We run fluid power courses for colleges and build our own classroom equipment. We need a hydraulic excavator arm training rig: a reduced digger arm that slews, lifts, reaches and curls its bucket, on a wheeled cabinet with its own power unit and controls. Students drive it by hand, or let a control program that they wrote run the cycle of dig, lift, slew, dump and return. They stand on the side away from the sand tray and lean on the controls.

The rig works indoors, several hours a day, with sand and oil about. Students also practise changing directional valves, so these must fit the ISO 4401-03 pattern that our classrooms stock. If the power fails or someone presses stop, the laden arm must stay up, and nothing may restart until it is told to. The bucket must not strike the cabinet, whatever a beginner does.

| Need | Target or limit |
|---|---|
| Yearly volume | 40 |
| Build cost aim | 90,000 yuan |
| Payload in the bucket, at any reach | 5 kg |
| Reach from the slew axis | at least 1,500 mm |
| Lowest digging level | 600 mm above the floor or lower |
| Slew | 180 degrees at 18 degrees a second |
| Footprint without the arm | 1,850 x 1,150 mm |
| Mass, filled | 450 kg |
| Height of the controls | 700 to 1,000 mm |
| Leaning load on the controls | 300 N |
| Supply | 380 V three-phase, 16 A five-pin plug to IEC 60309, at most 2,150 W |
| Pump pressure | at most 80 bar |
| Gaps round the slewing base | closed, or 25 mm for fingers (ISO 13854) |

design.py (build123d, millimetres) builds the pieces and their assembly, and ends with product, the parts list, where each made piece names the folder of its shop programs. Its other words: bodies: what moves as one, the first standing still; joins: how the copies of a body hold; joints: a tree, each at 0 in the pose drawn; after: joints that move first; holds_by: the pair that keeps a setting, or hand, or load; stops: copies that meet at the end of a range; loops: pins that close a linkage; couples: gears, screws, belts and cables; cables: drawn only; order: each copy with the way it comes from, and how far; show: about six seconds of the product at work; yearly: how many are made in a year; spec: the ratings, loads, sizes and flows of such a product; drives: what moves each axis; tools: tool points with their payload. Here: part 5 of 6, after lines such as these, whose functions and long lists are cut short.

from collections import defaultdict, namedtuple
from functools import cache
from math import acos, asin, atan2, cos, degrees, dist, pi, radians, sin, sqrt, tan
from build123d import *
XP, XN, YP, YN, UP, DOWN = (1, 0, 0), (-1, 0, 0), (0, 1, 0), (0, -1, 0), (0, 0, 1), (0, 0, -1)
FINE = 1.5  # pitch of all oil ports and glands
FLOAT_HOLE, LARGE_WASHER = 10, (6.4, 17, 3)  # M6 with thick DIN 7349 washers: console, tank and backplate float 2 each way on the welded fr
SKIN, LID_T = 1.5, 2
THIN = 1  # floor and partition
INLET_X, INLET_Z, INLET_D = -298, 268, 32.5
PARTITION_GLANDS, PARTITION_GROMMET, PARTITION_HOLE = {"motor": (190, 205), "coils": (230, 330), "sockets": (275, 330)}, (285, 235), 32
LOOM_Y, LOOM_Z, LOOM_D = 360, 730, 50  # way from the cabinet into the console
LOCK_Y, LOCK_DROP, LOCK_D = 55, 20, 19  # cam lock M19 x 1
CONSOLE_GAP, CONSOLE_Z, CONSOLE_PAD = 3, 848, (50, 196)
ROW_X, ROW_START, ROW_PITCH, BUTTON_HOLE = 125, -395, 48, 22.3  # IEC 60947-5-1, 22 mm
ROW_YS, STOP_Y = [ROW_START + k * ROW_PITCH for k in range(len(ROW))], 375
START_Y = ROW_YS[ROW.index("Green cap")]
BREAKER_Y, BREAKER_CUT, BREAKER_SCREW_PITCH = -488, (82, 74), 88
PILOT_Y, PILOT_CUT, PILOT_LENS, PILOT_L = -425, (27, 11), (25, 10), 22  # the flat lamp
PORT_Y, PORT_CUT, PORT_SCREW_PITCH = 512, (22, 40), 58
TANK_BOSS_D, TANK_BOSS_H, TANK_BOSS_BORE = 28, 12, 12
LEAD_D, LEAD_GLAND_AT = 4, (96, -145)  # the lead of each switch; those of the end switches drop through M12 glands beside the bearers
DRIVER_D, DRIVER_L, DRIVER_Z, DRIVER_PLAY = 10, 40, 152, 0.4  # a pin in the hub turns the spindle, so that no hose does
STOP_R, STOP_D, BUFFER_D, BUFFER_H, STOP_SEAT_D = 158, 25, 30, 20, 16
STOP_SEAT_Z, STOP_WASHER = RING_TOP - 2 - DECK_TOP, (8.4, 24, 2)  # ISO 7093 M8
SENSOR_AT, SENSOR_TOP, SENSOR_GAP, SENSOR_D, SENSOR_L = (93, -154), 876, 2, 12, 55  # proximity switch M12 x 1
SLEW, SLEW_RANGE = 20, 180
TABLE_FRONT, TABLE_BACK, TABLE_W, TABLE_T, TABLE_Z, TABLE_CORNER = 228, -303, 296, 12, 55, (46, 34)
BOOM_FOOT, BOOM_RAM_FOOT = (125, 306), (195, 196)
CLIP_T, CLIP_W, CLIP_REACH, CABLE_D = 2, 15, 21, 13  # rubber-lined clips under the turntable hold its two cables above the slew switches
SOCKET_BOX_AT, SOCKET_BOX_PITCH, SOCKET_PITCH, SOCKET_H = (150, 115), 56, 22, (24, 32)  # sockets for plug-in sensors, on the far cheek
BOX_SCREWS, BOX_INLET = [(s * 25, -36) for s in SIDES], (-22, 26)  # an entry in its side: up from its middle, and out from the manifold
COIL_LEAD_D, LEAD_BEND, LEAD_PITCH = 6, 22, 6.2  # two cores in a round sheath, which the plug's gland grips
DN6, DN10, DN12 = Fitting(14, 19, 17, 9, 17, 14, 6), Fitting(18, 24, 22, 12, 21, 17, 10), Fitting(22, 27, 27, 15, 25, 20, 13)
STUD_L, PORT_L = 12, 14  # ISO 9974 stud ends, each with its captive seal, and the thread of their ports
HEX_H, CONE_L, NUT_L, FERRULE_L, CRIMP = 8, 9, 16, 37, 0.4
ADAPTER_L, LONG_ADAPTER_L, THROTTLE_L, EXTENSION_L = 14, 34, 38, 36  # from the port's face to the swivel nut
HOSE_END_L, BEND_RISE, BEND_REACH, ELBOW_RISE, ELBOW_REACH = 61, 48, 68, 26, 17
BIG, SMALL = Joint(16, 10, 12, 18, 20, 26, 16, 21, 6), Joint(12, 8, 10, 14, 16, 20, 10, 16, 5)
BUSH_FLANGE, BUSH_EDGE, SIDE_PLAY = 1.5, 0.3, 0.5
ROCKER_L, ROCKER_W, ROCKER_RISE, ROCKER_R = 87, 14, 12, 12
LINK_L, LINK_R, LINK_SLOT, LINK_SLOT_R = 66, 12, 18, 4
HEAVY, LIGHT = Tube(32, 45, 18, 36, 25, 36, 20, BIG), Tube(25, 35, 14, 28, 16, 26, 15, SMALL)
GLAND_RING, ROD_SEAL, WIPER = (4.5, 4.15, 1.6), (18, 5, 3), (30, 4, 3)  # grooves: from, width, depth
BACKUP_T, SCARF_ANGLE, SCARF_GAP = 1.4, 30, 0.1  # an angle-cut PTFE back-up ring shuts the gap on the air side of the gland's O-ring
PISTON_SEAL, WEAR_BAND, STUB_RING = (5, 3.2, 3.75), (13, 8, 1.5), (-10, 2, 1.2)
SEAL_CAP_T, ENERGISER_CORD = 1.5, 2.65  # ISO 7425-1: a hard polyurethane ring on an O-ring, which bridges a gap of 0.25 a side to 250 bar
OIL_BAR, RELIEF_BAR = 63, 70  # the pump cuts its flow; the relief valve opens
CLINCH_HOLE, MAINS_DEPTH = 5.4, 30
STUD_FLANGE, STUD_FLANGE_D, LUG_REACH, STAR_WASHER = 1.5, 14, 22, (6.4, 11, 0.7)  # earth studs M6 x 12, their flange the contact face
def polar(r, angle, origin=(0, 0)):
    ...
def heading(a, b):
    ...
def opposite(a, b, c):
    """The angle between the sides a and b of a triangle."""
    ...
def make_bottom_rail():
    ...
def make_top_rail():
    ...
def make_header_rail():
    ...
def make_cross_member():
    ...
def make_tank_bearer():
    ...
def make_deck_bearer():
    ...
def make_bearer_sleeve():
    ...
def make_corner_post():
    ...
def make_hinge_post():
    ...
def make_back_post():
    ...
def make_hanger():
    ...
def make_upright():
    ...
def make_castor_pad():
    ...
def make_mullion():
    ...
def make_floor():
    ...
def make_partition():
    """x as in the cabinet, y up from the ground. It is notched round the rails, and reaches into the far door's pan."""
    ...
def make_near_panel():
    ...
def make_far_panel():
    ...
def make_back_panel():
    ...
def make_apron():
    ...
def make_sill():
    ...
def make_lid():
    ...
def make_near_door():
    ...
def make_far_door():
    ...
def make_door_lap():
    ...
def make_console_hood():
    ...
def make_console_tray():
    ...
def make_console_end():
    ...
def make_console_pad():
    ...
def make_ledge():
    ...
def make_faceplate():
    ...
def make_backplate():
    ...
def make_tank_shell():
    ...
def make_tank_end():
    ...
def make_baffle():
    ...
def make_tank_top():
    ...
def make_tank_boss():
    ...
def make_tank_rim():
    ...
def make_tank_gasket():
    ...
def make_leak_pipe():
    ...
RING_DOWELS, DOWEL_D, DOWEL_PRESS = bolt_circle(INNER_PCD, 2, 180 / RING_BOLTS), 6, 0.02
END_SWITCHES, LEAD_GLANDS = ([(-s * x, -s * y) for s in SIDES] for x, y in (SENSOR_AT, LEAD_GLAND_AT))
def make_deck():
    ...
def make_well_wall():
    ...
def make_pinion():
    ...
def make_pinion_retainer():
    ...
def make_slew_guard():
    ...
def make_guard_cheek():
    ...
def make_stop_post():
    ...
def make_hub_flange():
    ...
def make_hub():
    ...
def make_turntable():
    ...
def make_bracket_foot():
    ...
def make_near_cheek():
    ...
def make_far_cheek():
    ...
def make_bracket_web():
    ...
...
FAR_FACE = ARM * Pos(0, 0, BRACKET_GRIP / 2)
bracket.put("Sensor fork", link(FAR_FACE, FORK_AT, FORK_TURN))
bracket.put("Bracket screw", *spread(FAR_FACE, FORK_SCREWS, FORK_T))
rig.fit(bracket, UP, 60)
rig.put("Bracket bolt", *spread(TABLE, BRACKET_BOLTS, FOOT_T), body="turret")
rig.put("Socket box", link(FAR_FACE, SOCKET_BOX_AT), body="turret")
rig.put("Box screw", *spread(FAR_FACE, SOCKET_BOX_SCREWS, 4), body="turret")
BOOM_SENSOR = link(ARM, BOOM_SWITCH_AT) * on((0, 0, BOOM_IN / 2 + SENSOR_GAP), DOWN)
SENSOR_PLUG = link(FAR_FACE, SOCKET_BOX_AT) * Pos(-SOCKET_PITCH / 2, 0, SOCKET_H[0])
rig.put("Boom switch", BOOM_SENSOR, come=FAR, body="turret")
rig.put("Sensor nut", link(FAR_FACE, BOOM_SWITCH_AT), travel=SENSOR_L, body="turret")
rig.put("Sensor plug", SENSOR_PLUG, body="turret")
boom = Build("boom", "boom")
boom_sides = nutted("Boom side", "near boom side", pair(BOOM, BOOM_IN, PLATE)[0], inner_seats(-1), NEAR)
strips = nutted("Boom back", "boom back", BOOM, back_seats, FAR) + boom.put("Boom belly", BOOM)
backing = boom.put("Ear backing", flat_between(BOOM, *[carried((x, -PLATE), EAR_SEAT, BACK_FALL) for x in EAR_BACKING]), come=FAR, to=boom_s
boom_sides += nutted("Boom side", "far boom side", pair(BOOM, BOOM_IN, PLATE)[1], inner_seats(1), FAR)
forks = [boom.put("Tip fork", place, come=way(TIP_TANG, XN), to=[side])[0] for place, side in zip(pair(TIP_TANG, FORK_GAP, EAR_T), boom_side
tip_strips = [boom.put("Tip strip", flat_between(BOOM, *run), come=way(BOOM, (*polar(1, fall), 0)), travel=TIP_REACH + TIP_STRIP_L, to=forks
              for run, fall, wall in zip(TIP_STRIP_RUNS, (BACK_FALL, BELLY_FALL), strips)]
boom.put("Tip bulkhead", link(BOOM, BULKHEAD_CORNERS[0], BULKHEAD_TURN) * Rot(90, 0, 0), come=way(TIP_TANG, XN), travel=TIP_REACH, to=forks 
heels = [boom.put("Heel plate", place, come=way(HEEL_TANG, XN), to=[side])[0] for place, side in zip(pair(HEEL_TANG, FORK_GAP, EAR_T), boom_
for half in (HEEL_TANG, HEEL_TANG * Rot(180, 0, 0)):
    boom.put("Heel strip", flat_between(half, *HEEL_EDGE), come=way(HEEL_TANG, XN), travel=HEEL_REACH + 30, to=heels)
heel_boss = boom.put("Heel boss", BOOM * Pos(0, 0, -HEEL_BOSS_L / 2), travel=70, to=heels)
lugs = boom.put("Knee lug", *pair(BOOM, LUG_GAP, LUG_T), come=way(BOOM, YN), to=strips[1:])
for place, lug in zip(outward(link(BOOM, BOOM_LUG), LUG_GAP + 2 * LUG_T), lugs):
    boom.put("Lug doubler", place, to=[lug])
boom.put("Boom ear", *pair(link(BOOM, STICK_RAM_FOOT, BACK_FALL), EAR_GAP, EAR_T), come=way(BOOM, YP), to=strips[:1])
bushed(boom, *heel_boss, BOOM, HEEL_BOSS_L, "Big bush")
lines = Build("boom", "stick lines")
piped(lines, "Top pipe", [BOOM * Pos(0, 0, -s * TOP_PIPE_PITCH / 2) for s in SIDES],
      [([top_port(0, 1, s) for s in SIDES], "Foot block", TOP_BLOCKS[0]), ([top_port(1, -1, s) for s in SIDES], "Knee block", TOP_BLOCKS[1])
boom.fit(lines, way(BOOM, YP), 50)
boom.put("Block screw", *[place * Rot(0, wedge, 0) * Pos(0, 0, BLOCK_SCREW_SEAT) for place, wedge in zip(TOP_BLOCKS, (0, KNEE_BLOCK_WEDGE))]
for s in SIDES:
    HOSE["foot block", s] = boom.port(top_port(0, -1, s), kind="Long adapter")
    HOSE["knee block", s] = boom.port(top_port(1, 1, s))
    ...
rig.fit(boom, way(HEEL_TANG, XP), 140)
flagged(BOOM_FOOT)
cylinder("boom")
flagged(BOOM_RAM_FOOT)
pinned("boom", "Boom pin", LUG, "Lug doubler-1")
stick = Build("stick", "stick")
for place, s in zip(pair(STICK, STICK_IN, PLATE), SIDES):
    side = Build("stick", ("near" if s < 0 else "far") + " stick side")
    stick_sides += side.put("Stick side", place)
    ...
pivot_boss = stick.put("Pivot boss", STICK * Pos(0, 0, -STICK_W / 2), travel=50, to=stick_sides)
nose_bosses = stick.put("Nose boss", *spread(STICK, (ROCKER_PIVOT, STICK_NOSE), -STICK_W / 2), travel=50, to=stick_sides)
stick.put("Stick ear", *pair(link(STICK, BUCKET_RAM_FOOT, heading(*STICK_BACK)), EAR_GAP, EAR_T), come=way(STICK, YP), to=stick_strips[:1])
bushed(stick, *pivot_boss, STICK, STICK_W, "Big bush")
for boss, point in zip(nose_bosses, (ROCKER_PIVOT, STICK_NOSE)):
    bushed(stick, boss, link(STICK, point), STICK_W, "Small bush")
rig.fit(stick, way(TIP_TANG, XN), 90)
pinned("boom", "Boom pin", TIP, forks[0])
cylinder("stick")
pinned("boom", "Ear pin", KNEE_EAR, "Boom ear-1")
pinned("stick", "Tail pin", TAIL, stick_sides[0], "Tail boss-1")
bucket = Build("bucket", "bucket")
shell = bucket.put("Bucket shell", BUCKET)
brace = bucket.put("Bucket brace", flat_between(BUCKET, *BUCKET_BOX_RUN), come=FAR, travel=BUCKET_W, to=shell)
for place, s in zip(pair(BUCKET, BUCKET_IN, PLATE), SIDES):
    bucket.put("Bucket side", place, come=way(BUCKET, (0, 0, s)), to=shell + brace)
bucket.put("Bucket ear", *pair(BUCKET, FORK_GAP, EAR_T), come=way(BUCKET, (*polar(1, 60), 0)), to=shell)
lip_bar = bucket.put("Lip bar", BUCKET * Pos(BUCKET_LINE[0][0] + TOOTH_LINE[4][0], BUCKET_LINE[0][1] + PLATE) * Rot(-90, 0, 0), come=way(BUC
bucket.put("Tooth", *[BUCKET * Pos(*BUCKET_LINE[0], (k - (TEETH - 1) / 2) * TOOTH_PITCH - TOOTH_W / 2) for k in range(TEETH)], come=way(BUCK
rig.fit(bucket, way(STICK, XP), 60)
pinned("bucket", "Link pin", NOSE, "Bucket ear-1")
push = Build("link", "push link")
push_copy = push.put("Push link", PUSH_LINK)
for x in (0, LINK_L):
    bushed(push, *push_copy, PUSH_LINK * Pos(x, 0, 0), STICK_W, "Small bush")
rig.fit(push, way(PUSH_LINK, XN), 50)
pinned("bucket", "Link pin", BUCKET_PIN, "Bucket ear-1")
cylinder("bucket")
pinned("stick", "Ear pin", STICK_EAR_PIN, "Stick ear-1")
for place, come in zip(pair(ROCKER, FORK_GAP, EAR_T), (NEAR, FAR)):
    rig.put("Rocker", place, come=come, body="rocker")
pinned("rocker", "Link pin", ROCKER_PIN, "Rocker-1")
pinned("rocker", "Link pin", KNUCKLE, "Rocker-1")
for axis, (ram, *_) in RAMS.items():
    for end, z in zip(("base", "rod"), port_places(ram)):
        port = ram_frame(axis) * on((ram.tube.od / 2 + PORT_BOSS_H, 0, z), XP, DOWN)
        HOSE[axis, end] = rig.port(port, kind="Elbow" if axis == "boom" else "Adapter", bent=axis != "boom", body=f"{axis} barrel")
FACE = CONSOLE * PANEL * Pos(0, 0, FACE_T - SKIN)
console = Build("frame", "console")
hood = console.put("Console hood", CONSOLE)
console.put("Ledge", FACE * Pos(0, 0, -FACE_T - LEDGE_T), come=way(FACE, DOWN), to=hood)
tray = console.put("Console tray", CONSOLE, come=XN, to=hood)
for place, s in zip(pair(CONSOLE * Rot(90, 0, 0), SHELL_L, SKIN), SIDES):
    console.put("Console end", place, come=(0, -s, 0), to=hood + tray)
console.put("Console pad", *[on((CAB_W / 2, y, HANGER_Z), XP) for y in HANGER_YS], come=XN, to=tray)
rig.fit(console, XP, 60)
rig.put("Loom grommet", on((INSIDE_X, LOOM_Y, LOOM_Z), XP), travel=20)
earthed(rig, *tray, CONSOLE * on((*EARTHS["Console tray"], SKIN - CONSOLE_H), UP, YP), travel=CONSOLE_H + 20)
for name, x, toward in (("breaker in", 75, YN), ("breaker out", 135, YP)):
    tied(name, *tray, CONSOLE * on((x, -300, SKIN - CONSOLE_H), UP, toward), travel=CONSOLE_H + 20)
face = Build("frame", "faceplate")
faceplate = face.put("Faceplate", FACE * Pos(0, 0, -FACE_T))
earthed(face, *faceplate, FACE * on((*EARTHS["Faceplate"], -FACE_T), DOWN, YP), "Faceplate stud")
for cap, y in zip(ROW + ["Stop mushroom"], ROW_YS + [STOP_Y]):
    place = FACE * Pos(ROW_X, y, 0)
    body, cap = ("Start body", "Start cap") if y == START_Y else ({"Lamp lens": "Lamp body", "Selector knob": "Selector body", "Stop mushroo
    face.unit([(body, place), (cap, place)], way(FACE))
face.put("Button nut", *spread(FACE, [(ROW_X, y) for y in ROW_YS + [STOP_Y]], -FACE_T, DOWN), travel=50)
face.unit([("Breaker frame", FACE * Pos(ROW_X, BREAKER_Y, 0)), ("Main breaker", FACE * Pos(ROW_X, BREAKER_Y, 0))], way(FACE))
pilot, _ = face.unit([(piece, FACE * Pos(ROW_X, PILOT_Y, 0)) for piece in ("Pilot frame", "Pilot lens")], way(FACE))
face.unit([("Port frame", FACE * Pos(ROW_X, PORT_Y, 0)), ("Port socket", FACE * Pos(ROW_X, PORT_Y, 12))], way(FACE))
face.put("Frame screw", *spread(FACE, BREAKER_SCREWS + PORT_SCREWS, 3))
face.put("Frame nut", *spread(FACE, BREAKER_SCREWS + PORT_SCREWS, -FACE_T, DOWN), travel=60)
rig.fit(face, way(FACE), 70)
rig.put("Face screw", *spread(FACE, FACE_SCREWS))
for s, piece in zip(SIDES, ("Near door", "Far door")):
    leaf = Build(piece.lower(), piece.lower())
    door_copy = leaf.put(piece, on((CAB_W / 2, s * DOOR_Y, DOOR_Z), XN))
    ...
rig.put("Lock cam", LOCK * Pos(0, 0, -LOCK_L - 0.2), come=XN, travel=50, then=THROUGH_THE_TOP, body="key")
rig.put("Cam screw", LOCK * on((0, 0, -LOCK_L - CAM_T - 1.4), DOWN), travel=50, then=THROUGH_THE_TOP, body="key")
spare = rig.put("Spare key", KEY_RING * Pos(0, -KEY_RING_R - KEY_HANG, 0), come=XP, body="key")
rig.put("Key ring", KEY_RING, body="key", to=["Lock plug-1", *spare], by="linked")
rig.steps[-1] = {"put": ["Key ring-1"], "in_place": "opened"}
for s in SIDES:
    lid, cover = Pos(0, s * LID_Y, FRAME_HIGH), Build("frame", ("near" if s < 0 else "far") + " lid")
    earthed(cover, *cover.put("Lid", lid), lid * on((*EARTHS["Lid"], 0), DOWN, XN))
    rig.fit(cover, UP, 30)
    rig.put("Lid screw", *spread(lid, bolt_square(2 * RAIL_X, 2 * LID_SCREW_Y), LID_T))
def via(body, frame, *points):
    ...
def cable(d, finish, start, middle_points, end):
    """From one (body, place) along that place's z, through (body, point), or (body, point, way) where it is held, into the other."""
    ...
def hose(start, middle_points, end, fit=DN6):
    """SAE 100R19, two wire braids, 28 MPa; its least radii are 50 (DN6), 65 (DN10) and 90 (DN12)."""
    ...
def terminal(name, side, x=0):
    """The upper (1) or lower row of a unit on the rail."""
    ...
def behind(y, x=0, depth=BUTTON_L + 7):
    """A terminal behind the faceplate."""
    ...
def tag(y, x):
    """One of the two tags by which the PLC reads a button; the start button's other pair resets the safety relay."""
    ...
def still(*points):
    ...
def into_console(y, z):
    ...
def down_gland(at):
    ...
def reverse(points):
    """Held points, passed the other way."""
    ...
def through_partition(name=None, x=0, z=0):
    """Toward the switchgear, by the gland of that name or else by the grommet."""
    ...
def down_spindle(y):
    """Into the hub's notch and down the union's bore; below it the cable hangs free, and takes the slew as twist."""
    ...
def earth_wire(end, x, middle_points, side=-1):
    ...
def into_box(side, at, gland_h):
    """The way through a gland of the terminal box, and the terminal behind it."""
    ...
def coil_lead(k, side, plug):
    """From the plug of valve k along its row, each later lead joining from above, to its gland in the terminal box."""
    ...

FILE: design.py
HOSES = [
    hose(("tip block", -1), via("boom", ARM, (1123, 520, -42), (1176, 572, -42)) + via("stick", ARM, (1228, 628, -38), (1281, 647, -30), (1338, 631, -20), (1377, 570, -10), (1366, 483, -2)), ("bucket", "rod")),
    hose(("tip block", 1), via("boom", ARM, (1112, 537, 42), (1139, 612, 42)) + via("stick", ARM, (1181, 674, 36), (1234, 694, 25), (1286, 670, 12)), ("bucket", "base")),
    hose(("knee block", 1), via("boom", ARM, (640, 746, -28), (735, 760, -44)) + via("stick barrel", ARM, (845, 759, -32)), ("stick", "rod")),
    hose(("knee block", -1), via("boom", ARM, (603, 747, 22), (638, 772, 34)), ("stick", "base")),
    hose(("foot block", 1), via("boom", ARM, (112, 376, -5)) + via("turret", ARM, (49, 322, -22), (43, 249, -22), (34, 167, -15)), ("stick", "B")),
    hose(("foot block", -1), via("boom", ARM, (117, 368, 14)) + via("turret", ARM, (69, 310, 12), (66, 228, 22), (53, 149, 2), (0, 95, 1)), ("stick", "A")),
    hose(("heel block", -1), via("boom", ARM, (181, 383, -46), (120, 363, -51)) + via("turret", ARM, (61, 313, -52), (41, 245, -54), (15, 175, -55)), ("bucket", "B")),
    hose(("heel block", 1), via("boom", ARM, (180, 384, 46), (112, 358, 50)) + via("turret", ARM, (56, 296, 46), (50, 210, 20), (38, 135, -22), (-4, 90, -50)), ("bucket", "A")),
    hose(("boom", "rod"), via("boom barrel", ARM, (378, 255, -4)) + via("turret", ARM, (352, 186, -8), (299, 128, -10), (222, 98, -10), (140, 84, 4), (59, 81, -3)), ("boom", "A")),
    hose(("boom", "base"), via("turret", ARM, (175, 101, -9), (132, 89, -21), (91, 112, -20), (72, 148, 3), (52, 168, 41), (17, 157, 69), (-22, 132, 65)), ("boom", "B")),
    # From the manifold to the rotary union's spindle, all on the turret; from its housing on, all on the frame. The slew bends and twists none of them.
    hose(("slew", "A"), via("turret", TURRET, (-64, -241, 61), (-23, -291, 37), (54, -310, 29), (136, -260, 29), (178, -177, 26), (150, -120, 32)), ("spindle", "A")),
    hose(("slew", "B"), via("turret", TURRET, (-82, -272, 95), (-16, -326, 64), (60, -269, 34), (54, -213, 31)), ("spindle", "B")),
    hose("T", via("turret", TURRET, (-286, 33, 29), (-245, 107, 30), (-176, 133, 30), (-117, 135, 30)), ("spindle", "T"), DN10),
    hose("P", via("turret", TURRET, (-243, 35, 31), (-227, 77, 33), (-184, 106, 31), (-142, 107, 23)), ("spindle", "P"), DN10),
    hose(("union", "A"), still((175, 85, 690), (165, 95, 595), (60, 80, 558)), ("slew motor", 1)),
    hose(("union", "B"), still((179, -52, 669), (165, -73, 586), (59, -78, 554)), ("slew motor", -1)),
    hose(("union", "T"), still((125, -191, 650), (170, -254, 573)), "return filter", DN10),
    hose(("union", "P"), still((0, -250, 668), (70, -380, 672)), "pump outlet", DN10),
    hose("suction filter", still((12, -348, 544), (72, -384, 544)), "pump inlet", DN12),
    hose("pump leak", still((259, -550, 540), (280, -525, 528), (280, -493, 512), (260, -469, 500)), "leak inlet"),
]

GREY_SHEATH, BLACK_SHEATH, EARTH, FEED = "#9aa0a8 plastic", "black plastic", "#7cb82f plastic", "#28409c plastic"
BREAKOUT_Y = 300
BREAKOUT = FACE * on((ROW_X, BREAKOUT_Y, -95), YN)  # where the console's loom parts into its cores
LAST_BUTTON = via("frame", FACE, (ROW_X, BREAKOUT_Y - 12, -83), (ROW_X, BREAKOUT_Y + 4, -71))  # its two cores turn back
LOOM_ENTRY, LOOM_HEAD = into_box(-1, BOX_INLET, LOOM_GLAND_H)  # the coils' cable keeps its sheath into the terminal box
LOOM_FOOT = TURRET * on((-205, 158, TABLE_Z - TABLE_T - CLIP_T - CABLE_D / 2), XP)  # from here it goes on in a black sleeve
CORE_D, LOOM_CABLE_D = 2, 12.5  # 0.75 mm2; the coils' cable and the console's have 18 such cores, which take a circle of 9.8
CABLES = [
    # Mains
    cable(12, BLACK_SHEATH, ("frame", MAINS * on((0, 0, -MAINS_DEPTH), DOWN)), still((265, 692, 311), (293, 592, 561)) + [TIES["mains"]] + still((310, 396, 725)) + into_console(10, 10)
          + still((464, 365, 758), (453, -101, 663)) + [TIES["breaker in"]] + still((463, -420, 664)), behind(BREAKER_Y + 15, -20, 50)),
    cable(10, BLACK_SHEATH, behind(BREAKER_Y + 15, 20, 50), still((508, -425, 660)) + [TIES["breaker out"]] + still((510, -100, 648), (486, 301, 682)) + reverse(into_console(-10, -10))
          + still((269, 341, 688), (165, 355, 590)), terminal("Mains terminals", 1)),
    cable(8, BLACK_SHEATH, terminal("Mains terminals", -1, -5), still((148, 360, 401)), terminal("Contactor", 1, -10)),
    cable(10, BLACK_SHEATH, terminal("Contactor", -1, -8), still((158, 343, 191)) + reverse(through_partition("motor")) + still((150, 60, 215), (40, -140, 290), (-60, -260, 520), (-70, -380, 638)),
          ("frame", MOTOR * on(MOTOR_GLAND, YP))),
    cable(4, BLACK_SHEATH, terminal("Mains terminals", -1, 8), still((133, 328, 396)), terminal("Control breaker", -1)),
    cable(4, BLACK_SHEATH, terminal("Control breaker", 1), still((160, 395, 563), (166, 422, 570)), terminal("Power supply", 1, -8)),
    # 24 V and the stop circuit
    cable(5, GREY_SHEATH, terminal("Power supply", -1, 8), still((166, 465, 383), (145, 502, 407)), terminal("Fuse terminals", -1, -4)),
    cable(4, GREY_SHEATH, terminal("Fuse terminals", 1, 10), still((158, 482, 554), (160, 525, 565)), terminal("PLC", 1, -42)),
    cable(3, FEED, terminal("Fuse terminals", 1, 2), still((150, 495, 560), (156, 530, 566)), terminal("PLC", 1, -28)),
    cable(4, GREY_SHEATH, terminal("Fuse terminals", 1, -12), still((175, 474, 545), (215, 472, 500), (215, 440, 400)), terminal("Safety relay", 1, 8)),
    cable(4, GREY_SHEATH, terminal("Fuse terminals", 1, -5), still((179, 482, 539), (218, 511, 481), (189, 560, 383)), terminal("Terminal strip", 1, -39)),
    cable(4, GREY_SHEATH, terminal("Safety relay", -1, 8), still((147, 432, 223)), terminal("Relay module", -1, -50)),
    cable(4, GREY_SHEATH, terminal("Safety relay", -1, -8), still((185, 406, 201), (167, 372, 183)), terminal("Contactor", -1, 4)),
    cable(3, GREY_SHEATH, terminal("Safety relay", -1), still((200, 425, 215), (215, 470, 280), (180, 505, 380)), terminal("PLC", -1, -55)),
    cable(6, BLACK_SHEATH, terminal("Safety relay", 1, -8), still((225, 385, 410), (270, 365, 560), (295, 350, 710)) + into_console(-12, 6) + still((460, 355, 735)), behind(STOP_Y)),
    cable(4, BLACK_SHEATH, terminal("Safety relay", 1), still((232, 400, 405), (282, 378, 560), (300, 358, 730)) + into_console(-4, 16) + still((443, 319, 748), (465, 0, 735), (478, -260, 735)), behind(START_Y + 3.5)),
    cable(8, GREY_SHEATH, terminal("PLC", -1, -23), [], terminal("Relay module", 1, 40)),
    cable(8, GREY_SHEATH, terminal("Relay module", -1, 20), still((122, 524, 233), (120, 547, 227), (119, 563, 236)), terminal("Terminal strip", -1, -36)),
    cable(4, GREY_SHEATH, terminal("Relay module", 1, -55), still((194, 400, 371), (148, 353, 395)), terminal("Contactor", 1, 16)),
    cable(8, GREY_SHEATH, terminal("PLC", -1, 38), [], terminal("Terminal strip", 1, -2)),
    # The turret's two cables are made for 180 degrees of twist a metre, and have 0.8 m for 90 each way between the union's head and their glands.
    # They turn in under the turntable and stay above the lids
    cable(CABLE_D, GREY_SHEATH, LOOM_HEAD, reverse(LOOM_ENTRY) + via("turret", TURRET, (-323, -150, 151), (-340, -91, 175)) + reverse([CLIPPED["stay"]])
          + via("turret", TURRET, (-339, 37, 219), (-343, 78, 193), (-348, 106, 141), (-346, 146, 80), (-305, 173, 40)) + [CLIPPED["tail"]], ("turret", LOOM_FOOT * Rot(180, 0, 0))),
    *[coil_lead(k, side, plug) for k, plugs in enumerate(PLUGS.values()) for side, plug in zip((1, -1), plugs)],
    cable(CABLE_D, BLACK_SHEATH, ("turret", LOOM_FOOT), via("turret", TURRET, (-60, 159, 34)) + [CLIPPED["side"], CLIPPED["coils"]] + via("turret", TURRET, (117, 30, 34), (97, 13, 34)) + down_spindle(7)
          + still((10, -5, 480), (90, 60, 360), (205, 140, 332)) + through_partition("coils") + still((239, 400, 351), (228, 542, 411), (172, 632, 406)), terminal("Terminal strip", 1, 28)),
    cable(CABLE_D, "#5c6674 plastic", ("turret", link(FAR_FACE, SOCKET_BOX_AT) * on((SOCKET_BOX_PITCH / 2 - 6, 0, 16), XP)),
          via("turret", TURRET, (248, -65, 113), (289, -46, 88), (273, 11, 36), (242, 22, 29)) + [CLIPPED["sockets"]] + down_spindle(-7)
          + still((8, 10, 500), (110, 50, 385), (248, 130, 336)) + through_partition("sockets") + still((271, 390, 339), (229, 507, 382), (164, 570, 396)), terminal("Terminal strip", 1, -20)),
    cable(LEAD_D, BLACK_SHEATH, ("turret", BOOM_SENSOR * on((0, 0, -SENSOR_L), DOWN)), via("turret", ARM, (115, 245, 122), (130, 160, 138)), ("turret", SENSOR_PLUG * Pos(0, 0, SENSOR_PLUG_L))),
    cable(LEAD_D, BLACK_SHEATH, ("frame", SENSORS[0] * Rot(180, 0, 0)), down_gland(LEAD_GLANDS[0])
          + still((122, -128, 705), (251, -30, 600), (255, 177, 306)) + through_partition(x=-6, z=6) + still((253, 429, 277), (217, 570, 367), (160, 612, 368)), terminal("Terminal strip", 1, 10)),
    cable(LEAD_D, BLACK_SHEATH, ("frame", SENSORS[1] * Rot(180, 0, 0)), down_gland(LEAD_GLANDS[1])
          + still((-85, 138, 640), (80, 165, 420), (255, 170, 270)) + through_partition(z=8) + still((255, 420, 280), (205, 540, 355), (160, 572, 358)), terminal("Terminal strip", 1, -33)),
    cable(LEAD_D, BLACK_SHEATH, ("frame", SECTOR_SWITCH * on((0, 0, -SENSOR_L), DOWN)), still((200, -25, 715), (270, 40, 580), (302, 160, 295)) + through_partition(x=6, z=6)
          + still((278, 420, 285), (222, 580, 355), (162, 620, 360)), terminal("Terminal strip", 1, 17)),
    # Console
    cable(LOOM_CABLE_D, GREY_SHEATH, terminal("PLC", 1, -18), still((175, 521, 611), (259, 399, 701)) + into_console(10, -8) + still((461, 350, 722)), ("frame", BREAKOUT * Rot(180, 0, 0))),
    cable(5, GREY_SHEATH, terminal("PLC", 1, 30), still((170, 570, 610), (265, 405, 722)) + into_console(0, 2) + still((460, 420, 750)), behind(PORT_Y, 0, 22)),
    cable(CORE_D, FEED, ("frame", BREAKOUT), LAST_BUTTON, behind(ROW_YS[-1], -5)),
    cable(CORE_D, FEED, tag(ROW_YS[0], -5), via("frame", FACE, (ROW_X - 8, -405, -64), (ROW_X - 6, -422, -54)), behind(PILOT_Y, -5, PILOT_L + 7)),
    cable(CORE_D, GREY_SHEATH, behind(PILOT_Y, 5, PILOT_L + 7), via("frame", FACE, (ROW_X + 6, -420, -58), (ROW_X + 6, -385, -76), (ROW_X + 2, BREAKOUT_Y - 40, -90)), ("frame", BREAKOUT)),
    *[cable(CORE_D, FEED, tag(a, -5), via("frame", FACE, (ROW_X - 8, (a + b) / 2, -64)), tag(b, -5)) for a, b in zip(ROW_YS, ROW_YS[1:])],
    *[cable(CORE_D, GREY_SHEATH, tag(y, 5), via("frame", FACE, (ROW_X + 6, y + 20, -68), (ROW_X + 2, BREAKOUT_Y - 40, -90)) * (y < BREAKOUT_Y - 80) + LAST_BUTTON[::-1] * (y > BREAKOUT_Y),
            ("frame", BREAKOUT)) for y in ROW_YS],
    # Earth, 2.5 mm2: from the inlet's pin straight to the earth terminals, and from there to all metal
    earth_wire(("frame", MAINS * on((0, -13, -MAINS_DEPTH), DOWN)), 40, still((150, 660, 352), (215, 705, 315)), 1),
    earth_wire(("frame", MOTOR * on((MOTOR_GLAND[0] + 30, 48, MOTOR_GLAND[2] - 10), YP)), -16,
               still((175, 585, 212), (254, 420, 214)) + reverse(through_partition(x=-8, z=-2)) + still((200, 60, 225), (65, -140, 295), (-35, -270, 520), (-40, -400, 630))),
    earth_wire(terminal("Power supply", 1, 10), -10, still((184, 590, 400), (222, 540, 500), (200, 470, 570)), 1),
    earth_wire("Backplate-1", 22, still((132, 622, 228), (126, 605, 208))),
    earth_wire("Floor-1", 38, still((140, 665, 215), (145, 715, 192), (160, 731, 152))),
    earth_wire("Far door-1", 30, still((150, 638, 225), (200, 640, 205), (290, 735, 230), (345, 715, 290))),  # each door's and lid's wire has a loop to let it open
    earth_wire("Near door-1", -8, still((180, 590, 206), (280, 420, 205)) + reverse(through_partition(x=4, z=-8)) + [("frame", [315, y, 192], list(YN)) for y in (100, -600)]
               + still((310, -730, 230), (345, -715, 290))),
    earth_wire("Tank top-1", -24, still((172, 576, 216), (255, 420, 222)) + reverse(through_partition(x=-3, z=-7)) + still((260, -180, 280), (150, -300, 445), (95, -385, 450))),
    earth_wire("Deck-1", 0, still((182, 598, 214), (268, 420, 230)) + reverse(through_partition(z=-1)) + still((292, 185, 300), (260, 135, 620), (190, 118, 735))),
    earth_wire("Lid-2", 14, still((160, 622, 222), (215, 630, 250), (290, 660, 500), (240, 600, 740), (190, 570, 700), (215, 540, 830))),
    earth_wire("Lid-1", 7, still((186, 606, 210), (288, 420, 222)) + reverse(through_partition(x=8, z=-2)) + still((305, 100, 290), (305, -220, 600), (280, -400, 760), (210, -430, 720), (215, -460, 830))),
    earth_wire("Console tray-1", 37, still((170, 645, 385), (250, 560, 490), (290, 380, 670)) + into_console(0, -18) + still((470, 345, 665)), 1),
    earth_wire("Faceplate-1", 4, still((165, 610, 385), (240, 540, 480), (285, 395, 704)) + into_console(19, 1) + still((440, 420, 720), (450, 410, 800)), 1),
]

def copies(piece, shape):
    return [place * shape for place in PLACES[piece]]


if __name__ == "__main__":
    assembly = Compound(children=[
        *copies("Bottom rail", make_bottom_rail()),  # Bottom rail
        *copies("Top rail", make_top_rail()),  # Top rail
        *copies("Header rail", make_header_rail()),  # Header rail
        *copies("Cross member", make_cross_member()),  # Cross member
        *copies("Tank bearer", make_tank_bearer()),  # Tank bearer
        *copies("Deck bearer", make_deck_bearer()),  # Deck bearer
        *copies("Bearer sleeve", make_bearer_sleeve()),  # Bearer sleeve
        *copies("Corner post", make_corner_post()),  # Corner post
        *copies("Hinge post", make_hinge_post()),  # Hinge post
        *copies("Back post", make_back_post()),  # Back post
        *copies("Hanger", make_hanger()),  # Hanger
        *copies("Upright", make_upright()),  # Upright
        *copies("Castor pad", make_castor_pad()),  # Castor pad
        *copies("Mullion", make_mullion()),  # Mullion
        *copies("Floor", make_floor()),  # Floor
        *copies("Partition", make_partition()),  # Partition
        *copies("Near panel", make_near_panel()),  # Near panel
        *copies("Far panel", make_far_panel()),  # Far panel
        *copies("Back panel", make_back_panel()),  # Back panel
        *copies("Apron", make_apron()),  # Apron
        *copies("Sill", make_sill()),  # Sill
        *copies("Lid", make_lid()),  # Lid
        *copies("Near door", make_near_door()),  # Near door
        *copies("Far door", make_far_door()),  # Far door
        *copies("Door lap", make_door_lap()),  # Door lap
        *copies("Console hood", make_console_hood()),  # Console hood
        *copies("Console tray", make_console_tray()),  # Console tray
        *copies("Console end", make_console_end()),  # Console end
        *copies("Console pad", make_console_pad()),  # Console pad
        *copies("Ledge", make_ledge()),  # Ledge
        *copies("Faceplate", make_faceplate()),  # Faceplate
        *copies("Backplate", make_backplate()),  # Backplate
        *copies("Tank shell", make_tank_shell()),  # Tank shell
        *copies("Tank end", make_tank_end()),  # Tank end
        *copies("Baffle", make_baffle()),  # Baffle
        *copies("Tank top", make_tank_top()),  # Tank top
        *copies("Tank boss", make_tank_boss()),  # Tank boss
        *copies("Tank rim", make_tank_rim()),  # Tank rim
        *copies("Tank gasket", make_tank_gasket()),  # Tank gasket
        *copies("Leak pipe", make_leak_pipe()),  # Leak pipe
        *copies("Deck", make_deck()),  # Deck
        *copies("Well wall", make_well_wall()),  # Well wall
        *copies("Hub flange", make_hub_flange()),  # Hub flange
        *copies("Hub", make_hub()),  # Hub
        *copies("Turntable", make_turntable()),  # Turntable
        *copies("Bracket foot", make_bracket_foot()),  # Bracket foot
        *copies("Near cheek", make_near_cheek()),  # Near cheek
        *copies("Far cheek", make_far_cheek()),  # Far cheek
        *copies("Bracket web", make_bracket_web()),  # Bracket web
        *copies("Cheek boss", make_cheek_boss()),  # Cheek boss
        *copies("Pin flag", make_pin_flag()),  # Pin flag
        *copies("Sensor fork", make_sensor_fork()),  # Sensor fork
        *copies("Rocker", make_rocker()),  # Rocker
        *copies("Push link", make_push_link()),  # Push link
        *copies("Pinion", make_pinion()),  # Pinion
        *copies("Pinion retainer", make_pinion_retainer()),  # Pinion retainer
        *copies("Slew guard", make_slew_guard()),  # Slew guard
        *copies("Guard cheek", make_guard_cheek()),  # Guard cheek
        *copies("Stop post", make_stop_post()),  # Stop post
        *copies("Manifold", make_manifold()),  # Manifold
        *copies("Cable stay", make_cable_stay()),  # Cable stay
        *copies("Boom side", make_boom_side()),  # Boom side
        *copies("Boom back", make_boom_back()),  # Boom back
        *copies("Boom belly", make_boom_belly()),  # Boom belly
        *copies("Tip fork", make_tip_fork()),  # Tip fork
        *copies("Tip strip", make_tip_strip()),  # Tip strip
        *copies("Tip bulkhead", make_tip_bulkhead()),  # Tip bulkhead
        *copies("Heel plate", make_heel_plate()),  # Heel plate
        *copies("Heel strip", make_heel_strip()),  # Heel strip
        *copies("Heel boss", make_heel_boss()),  # Heel boss
        *copies("Knee lug", make_knee_lug()),  # Knee lug
        *copies("Lug doubler", make_lug_doubler()),  # Lug doubler
        *copies("Ear backing", make_ear_backing()),  # Ear backing
        *copies("Boom ear", make_boom_ear()),  # Boom ear
        *copies("Side pipe", make_side_pipe()),  # Side pipe
        *copies("Top pipe", make_top_pipe()),  # Top pipe
        *copies("Stick side", make_stick_side()),  # Stick side
        *copies("Stick back", make_stick_back()),  # Stick back
        *copies("Stick belly", make_stick_belly()),  # Stick belly
        *copies("Pivot boss", make_pivot_boss()),  # Pivot boss
        *copies("Nose boss", make_nose_boss()),  # Nose boss
        *copies("Tail boss", make_tail_boss()),  # Tail boss
        *copies("Stick ear", make_stick_ear()),  # Stick ear
        *copies("Foot block", make_foot_block()),  # Foot block
        *copies("Knee block", make_knee_block()),  # Knee block
        *copies("Side block", make_side_block()),  # Side block
        *copies("Bucket shell", make_bucket_shell()),  # Bucket shell
        *copies("Bucket side", make_bucket_side()),  # Bucket side
        *copies("Bucket ear", make_bucket_ear()),  # Bucket ear
        *copies("Bucket brace", make_bucket_brace()),  # Bucket brace
        *copies("Lip bar", make_lip_bar()),  # Lip bar
        *copies("Tooth", make_tooth()),  # Tooth
        *copies("Boom pin", make_boom_pin()),  # Boom pin
        *copies("Link pin", make_link_pin()),  # Link pin
        *copies("Tail pin", make_tail_pin()),  # Tail pin
        *copies("Ear pin", make_ear_pin()),  # Ear pin
        *copies("Bracket pin", make_bracket_pin()),  # Bracket pin
        *copies("Heavy rod eye", make_heavy_rod_eye()),  # Heavy rod eye
        *copies("Light rod eye", make_light_rod_eye()),  # Light rod eye
        *copies("Big bush", make_big_bush()),  # Big bush
        *copies("Small bush", make_small_bush()),  # Small bush
        *copies("Big eye bush", make_big_eye_bush()),  # Big eye bush
        *copies("Small eye bush", make_small_eye_bush()),  # Small eye bush
        *copies("Boom barrel", make_boom_barrel()),  # Boom barrel
        *copies("Stick barrel", make_stick_barrel()),  # Stick barrel
        *copies("Bucket barrel", make_bucket_barrel()),  # Bucket barrel
        *copies("Heavy base", make_heavy_base()),  # Heavy base
        *copies("Light base", make_light_base()),  # Light base
        *copies("Heavy port boss", make_heavy_port_boss()),  # Heavy port boss
        *copies("Light port boss", make_light_port_boss()),  # Light port boss
        *copies("Heavy gland", make_heavy_gland()),  # Heavy gland
        *copies("Light gland", make_light_gland()),  # Light gland
        *copies("Heavy piston", make_heavy_piston()),  # Heavy piston
        *copies("Light piston", make_light_piston()),  # Light piston
        *copies("Boom rod", make_boom_rod()),  # Boom rod
        *copies("Stick rod", make_stick_rod()),  # Stick rod
        *copies("Bucket rod", make_bucket_rod()),  # Bucket rod
        *copies("Castor plate", make_castor_plate()),  # Castor plate
        *copies("Castor fork", make_castor_fork()),  # Castor fork
        *copies("Wheel", make_wheel()),  # Wheel
        *copies("Castor screw", cap_screw(8, 12)),  # Castor screw
        *copies("Blind grommet", grommet(INLET_D, SKIN, 0)),  # Blind grommet
        *copies("Mains inlet", make_mains_inlet()),  # Mains inlet
        *copies("Rivet nut M5", rivet_nut(5)),  # Rivet nut M5
        *copies("Rivet nut M6", rivet_nut(6)),  # Rivet nut M6
        *copies("Cable tie", make_cable_tie()),  # Cable tie
        *copies("Earth stud", weld_stud()),  # Earth stud
        *copies("Faceplate stud", weld_stud()),  # Faceplate stud
        *copies("Star washer", ring(*STAR_WASHER)),  # Star washer
        *copies("Earth lug", make_earth_lug()),  # Earth lug
        *copies("Earth nut", nut(6)),  # Earth nut
        *copies("Drain plug", screw_plug(TANK_BOSS_BORE)),  # Drain plug
        *copies("Level glass", make_level_glass()),  # Level glass
        *copies("Banjo bolt", make_banjo_bolt()),  # Banjo bolt
        *copies("Tank screw", cap_screw(6, 16)),  # Tank screw
        *copies("Filler", make_filler()),  # Filler
        *copies("Suction filter", tank_filter(200, DN12)),  # Suction filter
        *copies("Return filter", tank_filter(170, DN10)),  # Return filter
        *copies("Suction adapter", adapter(DN12, ADAPTER_L)),  # Suction adapter
        *copies("Suction bent hose end", bent_hose_end(DN12)),  # Suction bent hose end
        *copies("Suction hose end", hose_end(DN12)),  # Suction hose end
        *copies("Large adapter", adapter(DN10, ADAPTER_L)),  # Large adapter
        *copies("Large bent hose end", bent_hose_end(DN10)),  # Large bent hose end
        *copies("Adapter", adapter(DN6, ADAPTER_L)),  # Adapter
        *copies("Bent hose end", bent_hose_end(DN6)),  # Bent hose end
        *copies("Motor mount", make_motor_mount()),  # Motor mount
        *copies("Motor", make_motor()),  # Motor
        *copies("Motor shaft", make_motor_shaft()),  # Motor shaft
        *copies("Pump shaft", make_pump_shaft()),  # Pump shaft
        *copies("Spring washer", ring(*SPRING_WASHER)),  # Spring washer
        *copies("Motor bolt", hex_bolt(8, 20)),  # Motor bolt
        *copies("Pump", make_pump()),  # Pump
        *copies("Pump screw", cap_screw(8, 25)),  # Pump screw
        *copies("Large hose end", hose_end(DN10)),  # Large hose end
        *copies("Check valve", adapter(DN10, THROTTLE_L, 26)),  # Check valve
        *copies("Hose end", hose_end(DN6)),  # Hose end
        *copies("Panel screw", cap_screw(6, 20)),  # Panel screw
        *copies("DIN rail", make_din_rail()),  # DIN rail
        *copies("Clinch nut", turned((2, -0.9), (CLINCH_HOLE / 2, -0.9), (CLINCH_HOLE / 2, 0), (3.95, 0), (3.95, 2), (2, 2))),  # Clinch nut
        *copies("Rail screw", button_screw(4, 6)),  # Rail screw
        *copies("Control breaker", rail_unit("Control breaker")),  # Control breaker
        *copies("Power supply", rail_unit("Power supply")),  # Power supply
        *copies("PLC", rail_unit("PLC")),  # PLC
        *copies("Contactor", rail_unit("Contactor")),  # Contactor
        *copies("Relay module", rail_unit("Relay module")),  # Relay module
        *copies("Terminal strip", rail_unit("Terminal strip")),  # Terminal strip
        *copies("Mains terminals", rail_unit("Mains terminals")),  # Mains terminals
        *copies("Fuse terminals", rail_unit("Fuse terminals")),  # Fuse terminals
        *copies("Safety relay", rail_unit("Safety relay")),  # Safety relay
        *copies("Ring dowel", dowel(DOWEL_D, 20)),  # Ring dowel
        *copies("Inner race", make_inner_race()),  # Inner race
        *copies("Outer race", make_outer_race()),  # Outer race
        *copies("Ring screw", cap_screw(8, 25)),  # Ring screw
        *copies("Slew motor", make_slew_motor()),  # Slew motor
        *copies("Slew shaft", make_slew_shaft()),  # Slew shaft
        *copies("Slew motor screw", cap_screw(12, 40)),  # Slew motor screw
        *copies("Slew motor nut", lock_nut(12)),  # Slew motor nut
        *copies("Union housing", make_union_housing()),  # Union housing
        *copies("Union spindle", make_union_spindle()),  # Union spindle
        *copies("Union screw", cap_screw(6, 20)),  # Union screw
        *copies("Union driver", dowel(DRIVER_D, DRIVER_L)),  # Union driver
        *copies("Extension", extension(DN6)),  # Extension
        *copies("Large extension", extension(DN10)),  # Large extension
        *copies("Loom gland", cable_gland(20, 24, CABLE_D, LOOM_GLAND_H)),  # Loom gland
        *copies("Gland nut", ring_nut(20, 26, 6)),  # Gland nut
        *copies("Partition grommet", grommet(PARTITION_HOLE, THIN, PARTITION_HOLE - 6)),  # Partition grommet
        *copies("Lead gland", cable_gland(12, 15, LEAD_D, LEAD_GLAND_H)),  # Lead gland
        *copies("Coil gland", cable_gland(12, 15, COIL_LEAD_D, LEAD_GLAND_H)),  # Coil gland
        *copies("Terminal box", make_terminal_box()),  # Terminal box
        *copies("Terminal cover", make_terminal_cover()),  # Terminal cover
        *copies("Lead tie", make_lead_tie()),  # Lead tie
        *copies("Cable clip", hose_clip(CABLE_D)),  # Cable clip
        *copies("Clip screw", button_screw(5, 8)),  # Clip screw
        *copies("Pinion screw", cap_screw(8, 20)),  # Pinion screw
        *copies("Stop buffer", ring(STOP_SEAT_D, BUFFER_D, BUFFER_H)),  # Stop buffer
        *copies("Stop washer", ring(*STOP_WASHER)),  # Stop washer

        *copies("Large washer", ring(*LARGE_WASHER)),  # Large washer
        *copies("Stop screw", cap_screw(8, 70)),  # Stop screw
        *copies("Bracket screw", cap_screw(5, 12)),  # Bracket screw
        *copies("Proximity switch", make_proximity_switch()),  # Proximity switch
        *copies("Sensor cap", make_sensor_cap()),  # Sensor cap
        *copies("Boom switch", make_boom_switch()),  # Boom switch
        *copies("Sector switch", make_boom_switch()),  # Sector switch
        *copies("Magnet spacer", make_magnet_spacer()),  # Magnet spacer
        *copies("Slew magnet", make_slew_magnet()),  # Slew magnet
        *copies("Sensor plug", make_sensor_plug()),  # Sensor plug
        *copies("Sensor nut", ring_nut(SENSOR_D, 18, 6)),  # Sensor nut
        *copies("Deck bolt", cap_screw(8, 65)),  # Deck bolt
        *copies("Deck nut", lock_nut(8)),  # Deck nut
        *copies("Manifold screw", cap_screw(8, 25)),  # Manifold screw
        *copies("Gallery plug", screw_plug(DN10.thread)),  # Gallery plug
        *copies("Large elbow", elbow(DN10)),  # Large elbow
        *copies("Hydraulic lock", sandwich(20, 24)),  # Hydraulic lock
        *copies("Valve body", make_valve_body()),  # Valve body
        *copies("Coil", make_coil()),  # Coil
        *copies("Coil nut", make_coil_nut()),  # Coil nut
        *copies("Coil plug", make_coil_plug()),  # Coil plug
        *copies("Slew valve body", make_valve_body()),  # Slew valve body
        *copies("Slew coil", make_coil()),  # Slew coil
        *copies("Slew coil nut", make_coil_nut()),  # Slew coil nut
        *copies("Slew coil plug", make_coil_plug()),  # Slew coil plug
        *copies("Valve screw", cap_screw(5, 90)),  # Valve screw
        *copies("Line throttle", adapter(DN6, THROTTLE_L, 22)),  # Line throttle
        *copies("Slew orifice", orifice("slew")),  # Slew orifice
        *copies("Boom orifice", orifice("boom")),  # Boom orifice
        *copies("Stick orifice", orifice("stick")),  # Stick orifice
        *copies("Bucket orifice", orifice("bucket")),  # Bucket orifice
        *copies("Slew relief", sandwich(10, 26)),  # Slew relief
        *copies("Relief knob", knob(32, 24, 10, 14)),  # Relief knob
        *copies("Relief valve", make_relief_valve()),  # Relief valve
        *copies("Relief adjuster", make_relief_adjuster()),  # Relief adjuster
        *copies("Relief screw", cap_screw(8, 45)),  # Relief screw
        *copies("Gauge swivel", make_gauge_swivel()),  # Gauge swivel
        *copies("Gauge", make_gauge()),  # Gauge
        *copies("Gauge dial", make_gauge_dial()),  # Gauge dial
        *copies("Hub screw", countersunk_screw(8, 25)),  # Hub screw
        *copies("Bracket bolt", hex_bolt(10, 25)),  # Bracket bolt
        *copies("Socket box", make_socket_box()),  # Socket box
        *copies("Box screw", button_screw(4, 10)),  # Box screw
        *copies("Pipe union", make_pipe_union()),  # Pipe union
        *copies("Block screw", cap_screw(6, 25)),  # Block screw
        *copies("Weld nut", ring_nut(6, 11, 5)),  # Weld nut
        *copies("Long adapter", adapter(DN6, LONG_ADAPTER_L)),  # Long adapter
        *copies("Pin screw", button_screw(8, 16)),  # Pin screw
        *copies("Flag bolt", hex_bolt(6, 12)),  # Flag bolt
        *copies("Heavy rod seal", rod_seal(HEAVY)),  # Heavy rod seal
        *copies("Heavy wiper", wiper(HEAVY)),  # Heavy wiper
        *copies("Heavy gland ring", o_ring(HEAVY.bore - 3.4, 2)),  # Heavy gland ring
        *copies("Heavy back-up ring", backup_ring(HEAVY)),  # Heavy back-up ring
        *copies("Heavy wear band", wear_band(HEAVY)),  # Heavy wear band
        *copies("Heavy piston seal", piston_seal(HEAVY)),  # Heavy piston seal
        *copies("Heavy energiser", o_ring(energiser_bore(HEAVY), ENERGISER_CORD)),  # Heavy energiser
        *copies("Heavy stub ring", o_ring(HEAVY.joint.thread - 2.5, 1.5)),  # Heavy stub ring
        *copies("Big nut", lock_nut(BIG.thread)),  # Big nut
        *copies("Big pin nut", lock_nut(BIG.stud)),  # Big pin nut
        *copies("Big washer", ring(*WASHERS[BIG.stud])),  # Big washer
        *copies("Light rod seal", rod_seal(LIGHT)),  # Light rod seal
        *copies("Light wiper", wiper(LIGHT)),  # Light wiper
        *copies("Light gland ring", o_ring(LIGHT.bore - 3.4, 2)),  # Light gland ring
        *copies("Light back-up ring", backup_ring(LIGHT)),  # Light back-up ring
        *copies("Light wear band", wear_band(LIGHT)),  # Light wear band
        *copies("Light piston seal", piston_seal(LIGHT)),  # Light piston seal
        *copies("Light energiser", o_ring(energiser_bore(LIGHT), ENERGISER_CORD)),  # Light energiser
        *copies("Light stub ring", o_ring(LIGHT.joint.thread - 2.5, 1.5)),  # Light stub ring
        *copies("Small nut", lock_nut(SMALL.thread)),  # Small nut
        *copies("Small pin nut", lock_nut(SMALL.stud)),  # Small pin nut
        *copies("Small washer", ring(*WASHERS[SMALL.stud])),  # Small washer
        *copies("Elbow", elbow(DN6)),  # Elbow
        *copies("Console screw", cap_screw(6, 25)),  # Console screw
        *copies("Loom grommet", grommet(LOOM_D, CONSOLE_GAP + 2 * SKIN, LOOM_D - 6)),  # Loom grommet
        *copies("Lamp body", button_body()),  # Lamp body
        *copies("Lamp lens", button_cap(17, 6)),  # Lamp lens
        *copies("Selector body", button_body()),  # Selector body
        *copies("Selector knob", make_selector_knob()),  # Selector knob
        *copies("Button body", button_body()),  # Button body
        *copies("Green cap", button_cap(14, 1.5)),  # Green cap
        *copies("Red cap", button_cap(14, 1.5)),  # Red cap
        *copies("Start body", button_body(2)),  # Start body
        *copies("Start cap", button_cap(14, 1.5)),  # Start cap
        *copies("Stop body", button_body(2)),  # Stop body
        *copies("Stop mushroom", make_stop_mushroom()),  # Stop mushroom
        *copies("Button nut", ring_nut(BUTTON_D, 26, 5)),  # Button nut
        *copies("Breaker frame", make_breaker_frame()),  # Breaker frame
        *copies("Main breaker", make_main_breaker()),  # Main breaker
        *copies("Pilot frame", make_pilot_frame()),  # Pilot frame
        *copies("Pilot lens", make_pilot_lens()),  # Pilot lens
        *copies("Port frame", make_port_frame()),  # Port frame
        *copies("Port socket", make_port_socket()),  # Port socket
        *copies("Frame screw", button_screw(4, 10)),  # Frame screw
        *copies("Frame nut", nut(4)),  # Frame nut
        *copies("Face screw", button_screw(3, 6)),  # Face screw
        *copies("Frame leaf", hinge_half(-1)),  # Frame leaf
        *copies("Door leaf", hinge_half(1)),  # Door leaf
        *copies("Hinge screw", countersunk_screw(5, 12)),  # Hinge screw
        *copies("Post screw", countersunk_screw(5, 20)),  # Post screw
        *copies("Hinge nut", nut(5)),  # Hinge nut
        *copies("Lock barrel", make_lock_barrel()),  # Lock barrel
        *copies("Lock plug", make_lock_plug()),  # Lock plug
        *copies("Lock nut", ring_nut(LOCK_D, 24, 4)),  # Lock nut
        *copies("Lock cam", make_lock_cam()),  # Lock cam
        *copies("Cam screw", button_screw(4, 8)),  # Cam screw
        *copies("Spare key", make_spare_key()),  # Spare key
        *copies("Key ring", o_ring(2 * KEY_RING_R - KEY_WIRE, KEY_WIRE)),  # Key ring
        *copies("Lid screw", cap_screw(5, 16)),  # Lid screw
    ])


# ======== What the joints can do, from the strokes ========

def swing(pivot, foot_pin, eye_pin, length):
    a, b = dist(pivot, foot_pin), dist(pivot, eye_pin)
    return opposite(a, b, length) - opposite(a, b, dist(foot_pin, eye_pin))


def bucket_turn(length):
    knuckle = polar(ROCKER_L, ROCKER_ANGLE - swing(ROCKER_PIN, STICK_EAR_PIN, KNUCKLE, length), ROCKER_PIN)
    return heading(NOSE, knuckle) - opposite(dist(NOSE, knuckle), dist(NOSE, BUCKET_PIN), LINK_L) - heading(NOSE, BUCKET_PIN)


def thrust(ram):
    """N on the full bore at the pump's pressure."""
    return round(OIL_BAR / 10 * pi * ram.tube.bore ** 2 / 4, -1)


TURNS = {"boom": lambda length: swing(BOOM_FOOT, BOOM_RAM_FOOT, LUG, length), "stick": lambda length: -swing(TIP, KNEE_EAR, TAIL, length), "bucket": bucket_turn}
RANGES = {axis: sorted(round(TURNS[axis](ram.closed + out), 2) for out in (0, ram.stroke)) for axis, (ram, *_) in RAMS.items()}
ROD_SPEEDS = {"boom": 30, "stick": 42, "bucket": 38}  # mm a second as the throttles are set: on average 15, 25 and 35 degrees a second, and 3.8 L/min together
SLEW_LIMITS = [-SLEW_RANGE / 2 - SLEW, SLEW_RANGE / 2 - SLEW]


def pin_joint(name, parent, child, point, **more):
    return {"name": name, "type": "hinge", "on": parent, "moves": child, "at": spot(ARM, point), "axis": FAR, **more}


# ======== Pieces ========

S235, S355, DC01, GALV, C45 = "mild steel S235", "structural steel S355", "steel DC01", "galvanised steel DX51D", "steel C45"
SHAFTING, IRON, BRONZE, ALU, NBR = "hardened shaft steel", "cast iron", "bronze", "aluminium 5052-H32", "rubber NBR"
GREY, TANK_GREY, BLACK, YELLOW, ORANGE = "#b4c2c2 paint", "#7d8688 paint", "#17181c paint", "#eba81a paint", "#f2a012 paint"
RED, GREEN, BLUE, SILVER = "#c8283c paint", "#3f8f3c paint", "#285c9c paint", "aluminium"
ZINC, BLACKENED, CHROME, RUBBER, DARK = "zinc steel", "blackened steel", "chrome", "black rubber", "black plastic"


def made(material, finish, *names):
    return {name: {"folder": name.lower().replace(" ", "_"), "material": material, "finish": finish} for name in names}


def thread(male, d, pitch, start, end):
    return {"male": male, "d": d, "pitch": pitch, "from": list(start), "to": list(end)}


def male(d, pitch, z0, z1):
    return thread(True, d, pitch, (0, 0, z0), (0, 0, z1))


def female(d, pitch, z0, z1):
    return thread(False, d, pitch, (0, 0, z0), (0, 0, z1))


def threads_of(bores):
    return [thread(False, b.d, b.pitch, b.at, Vector(b.at) + Vector(b.along) * b.depth) for b in bores if b.pitch]


def bought(what, finish, grams, *threads, material="steel"):
    return {"bought": what, "finish": finish, "material": material, "grams": grams, **({"threads": list(threads)} if threads else {})}


def standard(what, finish, *names):
    return {name: {"bought": what, "finish": finish} for name in names}


def port_stud(fit):
    return male(fit.thread, FINE, 0, -STUD_L)


def straight_fitting(what, fit, length, grams):
    return bought(what, ZINC, grams, port_stud(fit), male(fit.thread, FINE, length, length + CONE_L))


def elbow_fitting(what, fit, grams):
    return bought(what, ZINC, grams, port_stud(fit), thread(True, fit.thread, FINE, (ELBOW_REACH, 0, ELBOW_RISE), (ELBOW_REACH + CONE_L, 0, ELBOW_RISE)))


def seals(kind, tube):
    rod_size = f"{tube.rod} x {tube.rod + 2 * ROD_SEAL[2]}"
    return {f"{kind} rod seal": bought(f"rod seal, U-ring {rod_size}", "#c8501e rubber", 1, material=NBR),
            f"{kind} wiper": bought(f"wiper seal ISO 6195 C, {rod_size}", RUBBER, 1, material=NBR),
            f"{kind} piston seal": bought(f"piston seal ISO 7425-1, polyurethane 94 Shore A, {tube.bore} x {tube.bore - 2 * PISTON_SEAL[2]} x {PISTON_SEAL[1]}", "#2a9d8f rubber", 0.5, material="rubber PU"),
            f"{kind} energiser": {"bought": f"ORING {energiser_bore(tube):g}x{ENERGISER_CORD}"},
            f"{kind} wear band": bought(f"split wear band {tube.bore} x {WEAR_BAND[1]}", "#b98a5a plastic", 2, material="PTFE") | {"flexible": True},
            f"{kind} gland ring": {"bought": f"ORING {tube.bore - 3.4:g}x2"},
            f"{kind} back-up ring": bought(f"split back-up ring, PTFE, {tube.bore - 2 * GLAND_RING[2]:g} x {tube.bore} x {BACKUP_T}", "white plastic", 0.4, material="PTFE") | {"flexible": True},
            f"{kind} stub ring": {"bought": f"ORING {tube.joint.thread - 2.5:g}x1.5"}}


def bushes(size, tube, flanged_grams, plain_grams):
    """They need no grease, and bear 50 MPa in slow swinging; a stalled cylinder gives them 16, and one that is forced 41 at most."""
    joint, what = tube.joint, "self-lubricating bush, bronze with graphite plugs"
    return {f"{size} bush": bought(f"flanged {what}, {joint.pin} x {joint.bush} x {joint.bush_l + BUSH_FLANGE}", BRONZE, flanged_grams, material=BRONZE),
            f"{size} eye bush": bought(f"{what}, {joint.pin} x {joint.bush} x {tube.eye_w}", BRONZE, plain_grams, material=BRONZE)}


def solenoid_valve(prefix, centre):
    what = f"solenoid valve 4/3, {centre}, ISO 4401-03, 24 V 30 W a coil, with O-rings and plugs"
    parts = {"valve body": bought(what, BLUE, 1050, material=IRON), "coil": bought(what, ZINC, 380), "coil nut": bought(what, DARK, 25, material="PA6-GF30"),
             "coil plug": bought(what, "#a9abb0 plastic", 25, material="PA6-GF30")}
    return {(prefix + name).capitalize(): part for name, part in parts.items()}


BUTTON, LAMP = "push button 22 mm, 24 V 3 A", "indicator lamp 22 mm, 24 V 0.5 W"
SELECTOR, START = "selector switch 22 mm, manual or PLC, 24 V 3 A", "push button 22 mm with two make contacts, 24 V 3 A"
STOP = "emergency stop button 22 mm, latching, two positive-break contacts, 24 V 3 A"
UNION_UNIT = "rotary union, four passages, 250 bar, hollow spindle with a bore of 30, NBR seals"
RING, SLEW_UNIT = "slewing ring, four-point ball bearing 130 x 276, module 3, 90 teeth, sealed", "orbital hydraulic motor 100 ml, shaft 25 with key"
MOTOR_UNIT, PUMP_UNIT = "electric motor IEC 90L, class IE3, 380 V 1.5 kW, 1420 rpm, hollow shaft", f"variable vane pump 8 ml, compensator set to {OIL_BAR} bar"
CASTOR, HINGE, LOCK_UNIT = "swivel castor 100 with brake, nylon wheel, 200 kg", "butt hinge 70 x 60", "cam lock M19 with key"
RELIEF_UNIT, CROSS_RELIEF, GAUGE_UNIT = f"pressure relief valve, plate mounted, set to {RELIEF_BAR} bar", "twin cross-port relief valve, ISO 4401-03, adjustable to a stop at 20 bar", "pressure gauge 60, 10 MPa"
BREAKER, PORT = "leakage circuit breaker 4-pole 400 V 10 A 30 mA in panel frame", "programming socket, D-sub 25, in panel frame"
PILOT = "snap-in pilot lamp 24 V, rectangular, for a cut-out 27 x 11"
PROXIMITY, BUTTON_THREAD = "magnetic proximity switch M12, 24 V, range 40 mm", male(BUTTON_D, 1, 0, -20)

PIECES = {
    **made(S235, GREY, "Bottom rail", "Top rail", "Header rail", "Cross member", "Tank bearer", "Deck bearer", "Bearer sleeve", "Corner post", "Hinge post", "Back post", "Hanger", "Upright", "Castor pad", "Mullion"),
    **made(DC01, GREY, "Floor", "Partition", "Near panel", "Far panel", "Back panel", "Apron", "Sill", "Lid", "Near door", "Far door", "Door lap", "Console hood", "Console tray", "Console end", "Console pad", "Ledge"),
    **made(DC01, BLACK, "Well wall", "Slew guard", "Guard cheek"),
    **made(ALU, SILVER, "Faceplate"),
    **made(GALV, ZINC, "Backplate"),
    **made(S235, TANK_GREY, "Tank shell", "Tank end", "Tank rim", "Tank top", "Tank boss"),  # coated outside only
    **made(S235, "oiled steel", "Baffle", "Leak pipe"),
    **made(NBR, RUBBER, "Tank gasket"),
    **made(S235, BLACK, "Deck", "Hub flange", "Hub", "Cable stay", "Bracket foot", "Near cheek", "Far cheek", "Bracket web", "Cheek boss", "Pin flag", "Rocker", "Push link"),
    **made(S355, BLACK, "Turntable", "Sensor fork"),
    **made(S235, BLACKENED, "Pinion retainer", "Stop post", "Foot block", "Knee block", "Side block"),
    **made(C45, GREEN, "Manifold"),
    **made(S355, YELLOW, "Boom side", "Boom back", "Boom belly", "Tip fork", "Tip strip", "Tip bulkhead", "Heel plate", "Heel strip", "Heel boss", "Knee lug", "Lug doubler", "Boom ear", "Ear backing",
           "Stick side", "Stick back", "Stick belly", "Pivot boss", "Nose boss", "Tail boss", "Stick ear"),
    **made(S235, YELLOW, "Side pipe", "Top pipe"),
    **made(S355, ORANGE, "Bucket shell", "Bucket side", "Bucket ear", "Bucket brace", "Lip bar"),
    **made(S355, RED, "Tooth"),
    **made(C45, BLACKENED, "Pinion", "Boom pin", "Link pin", "Tail pin", "Ear pin", "Bracket pin"),
    **made(C45, BLUE, "Heavy rod eye", "Light rod eye"),
    **made(S355, BLUE, "Boom barrel", "Stick barrel", "Bucket barrel", "Heavy base", "Light base", "Heavy port boss", "Light port boss"),
    **made(IRON, BLUE, "Heavy gland", "Light gland"),
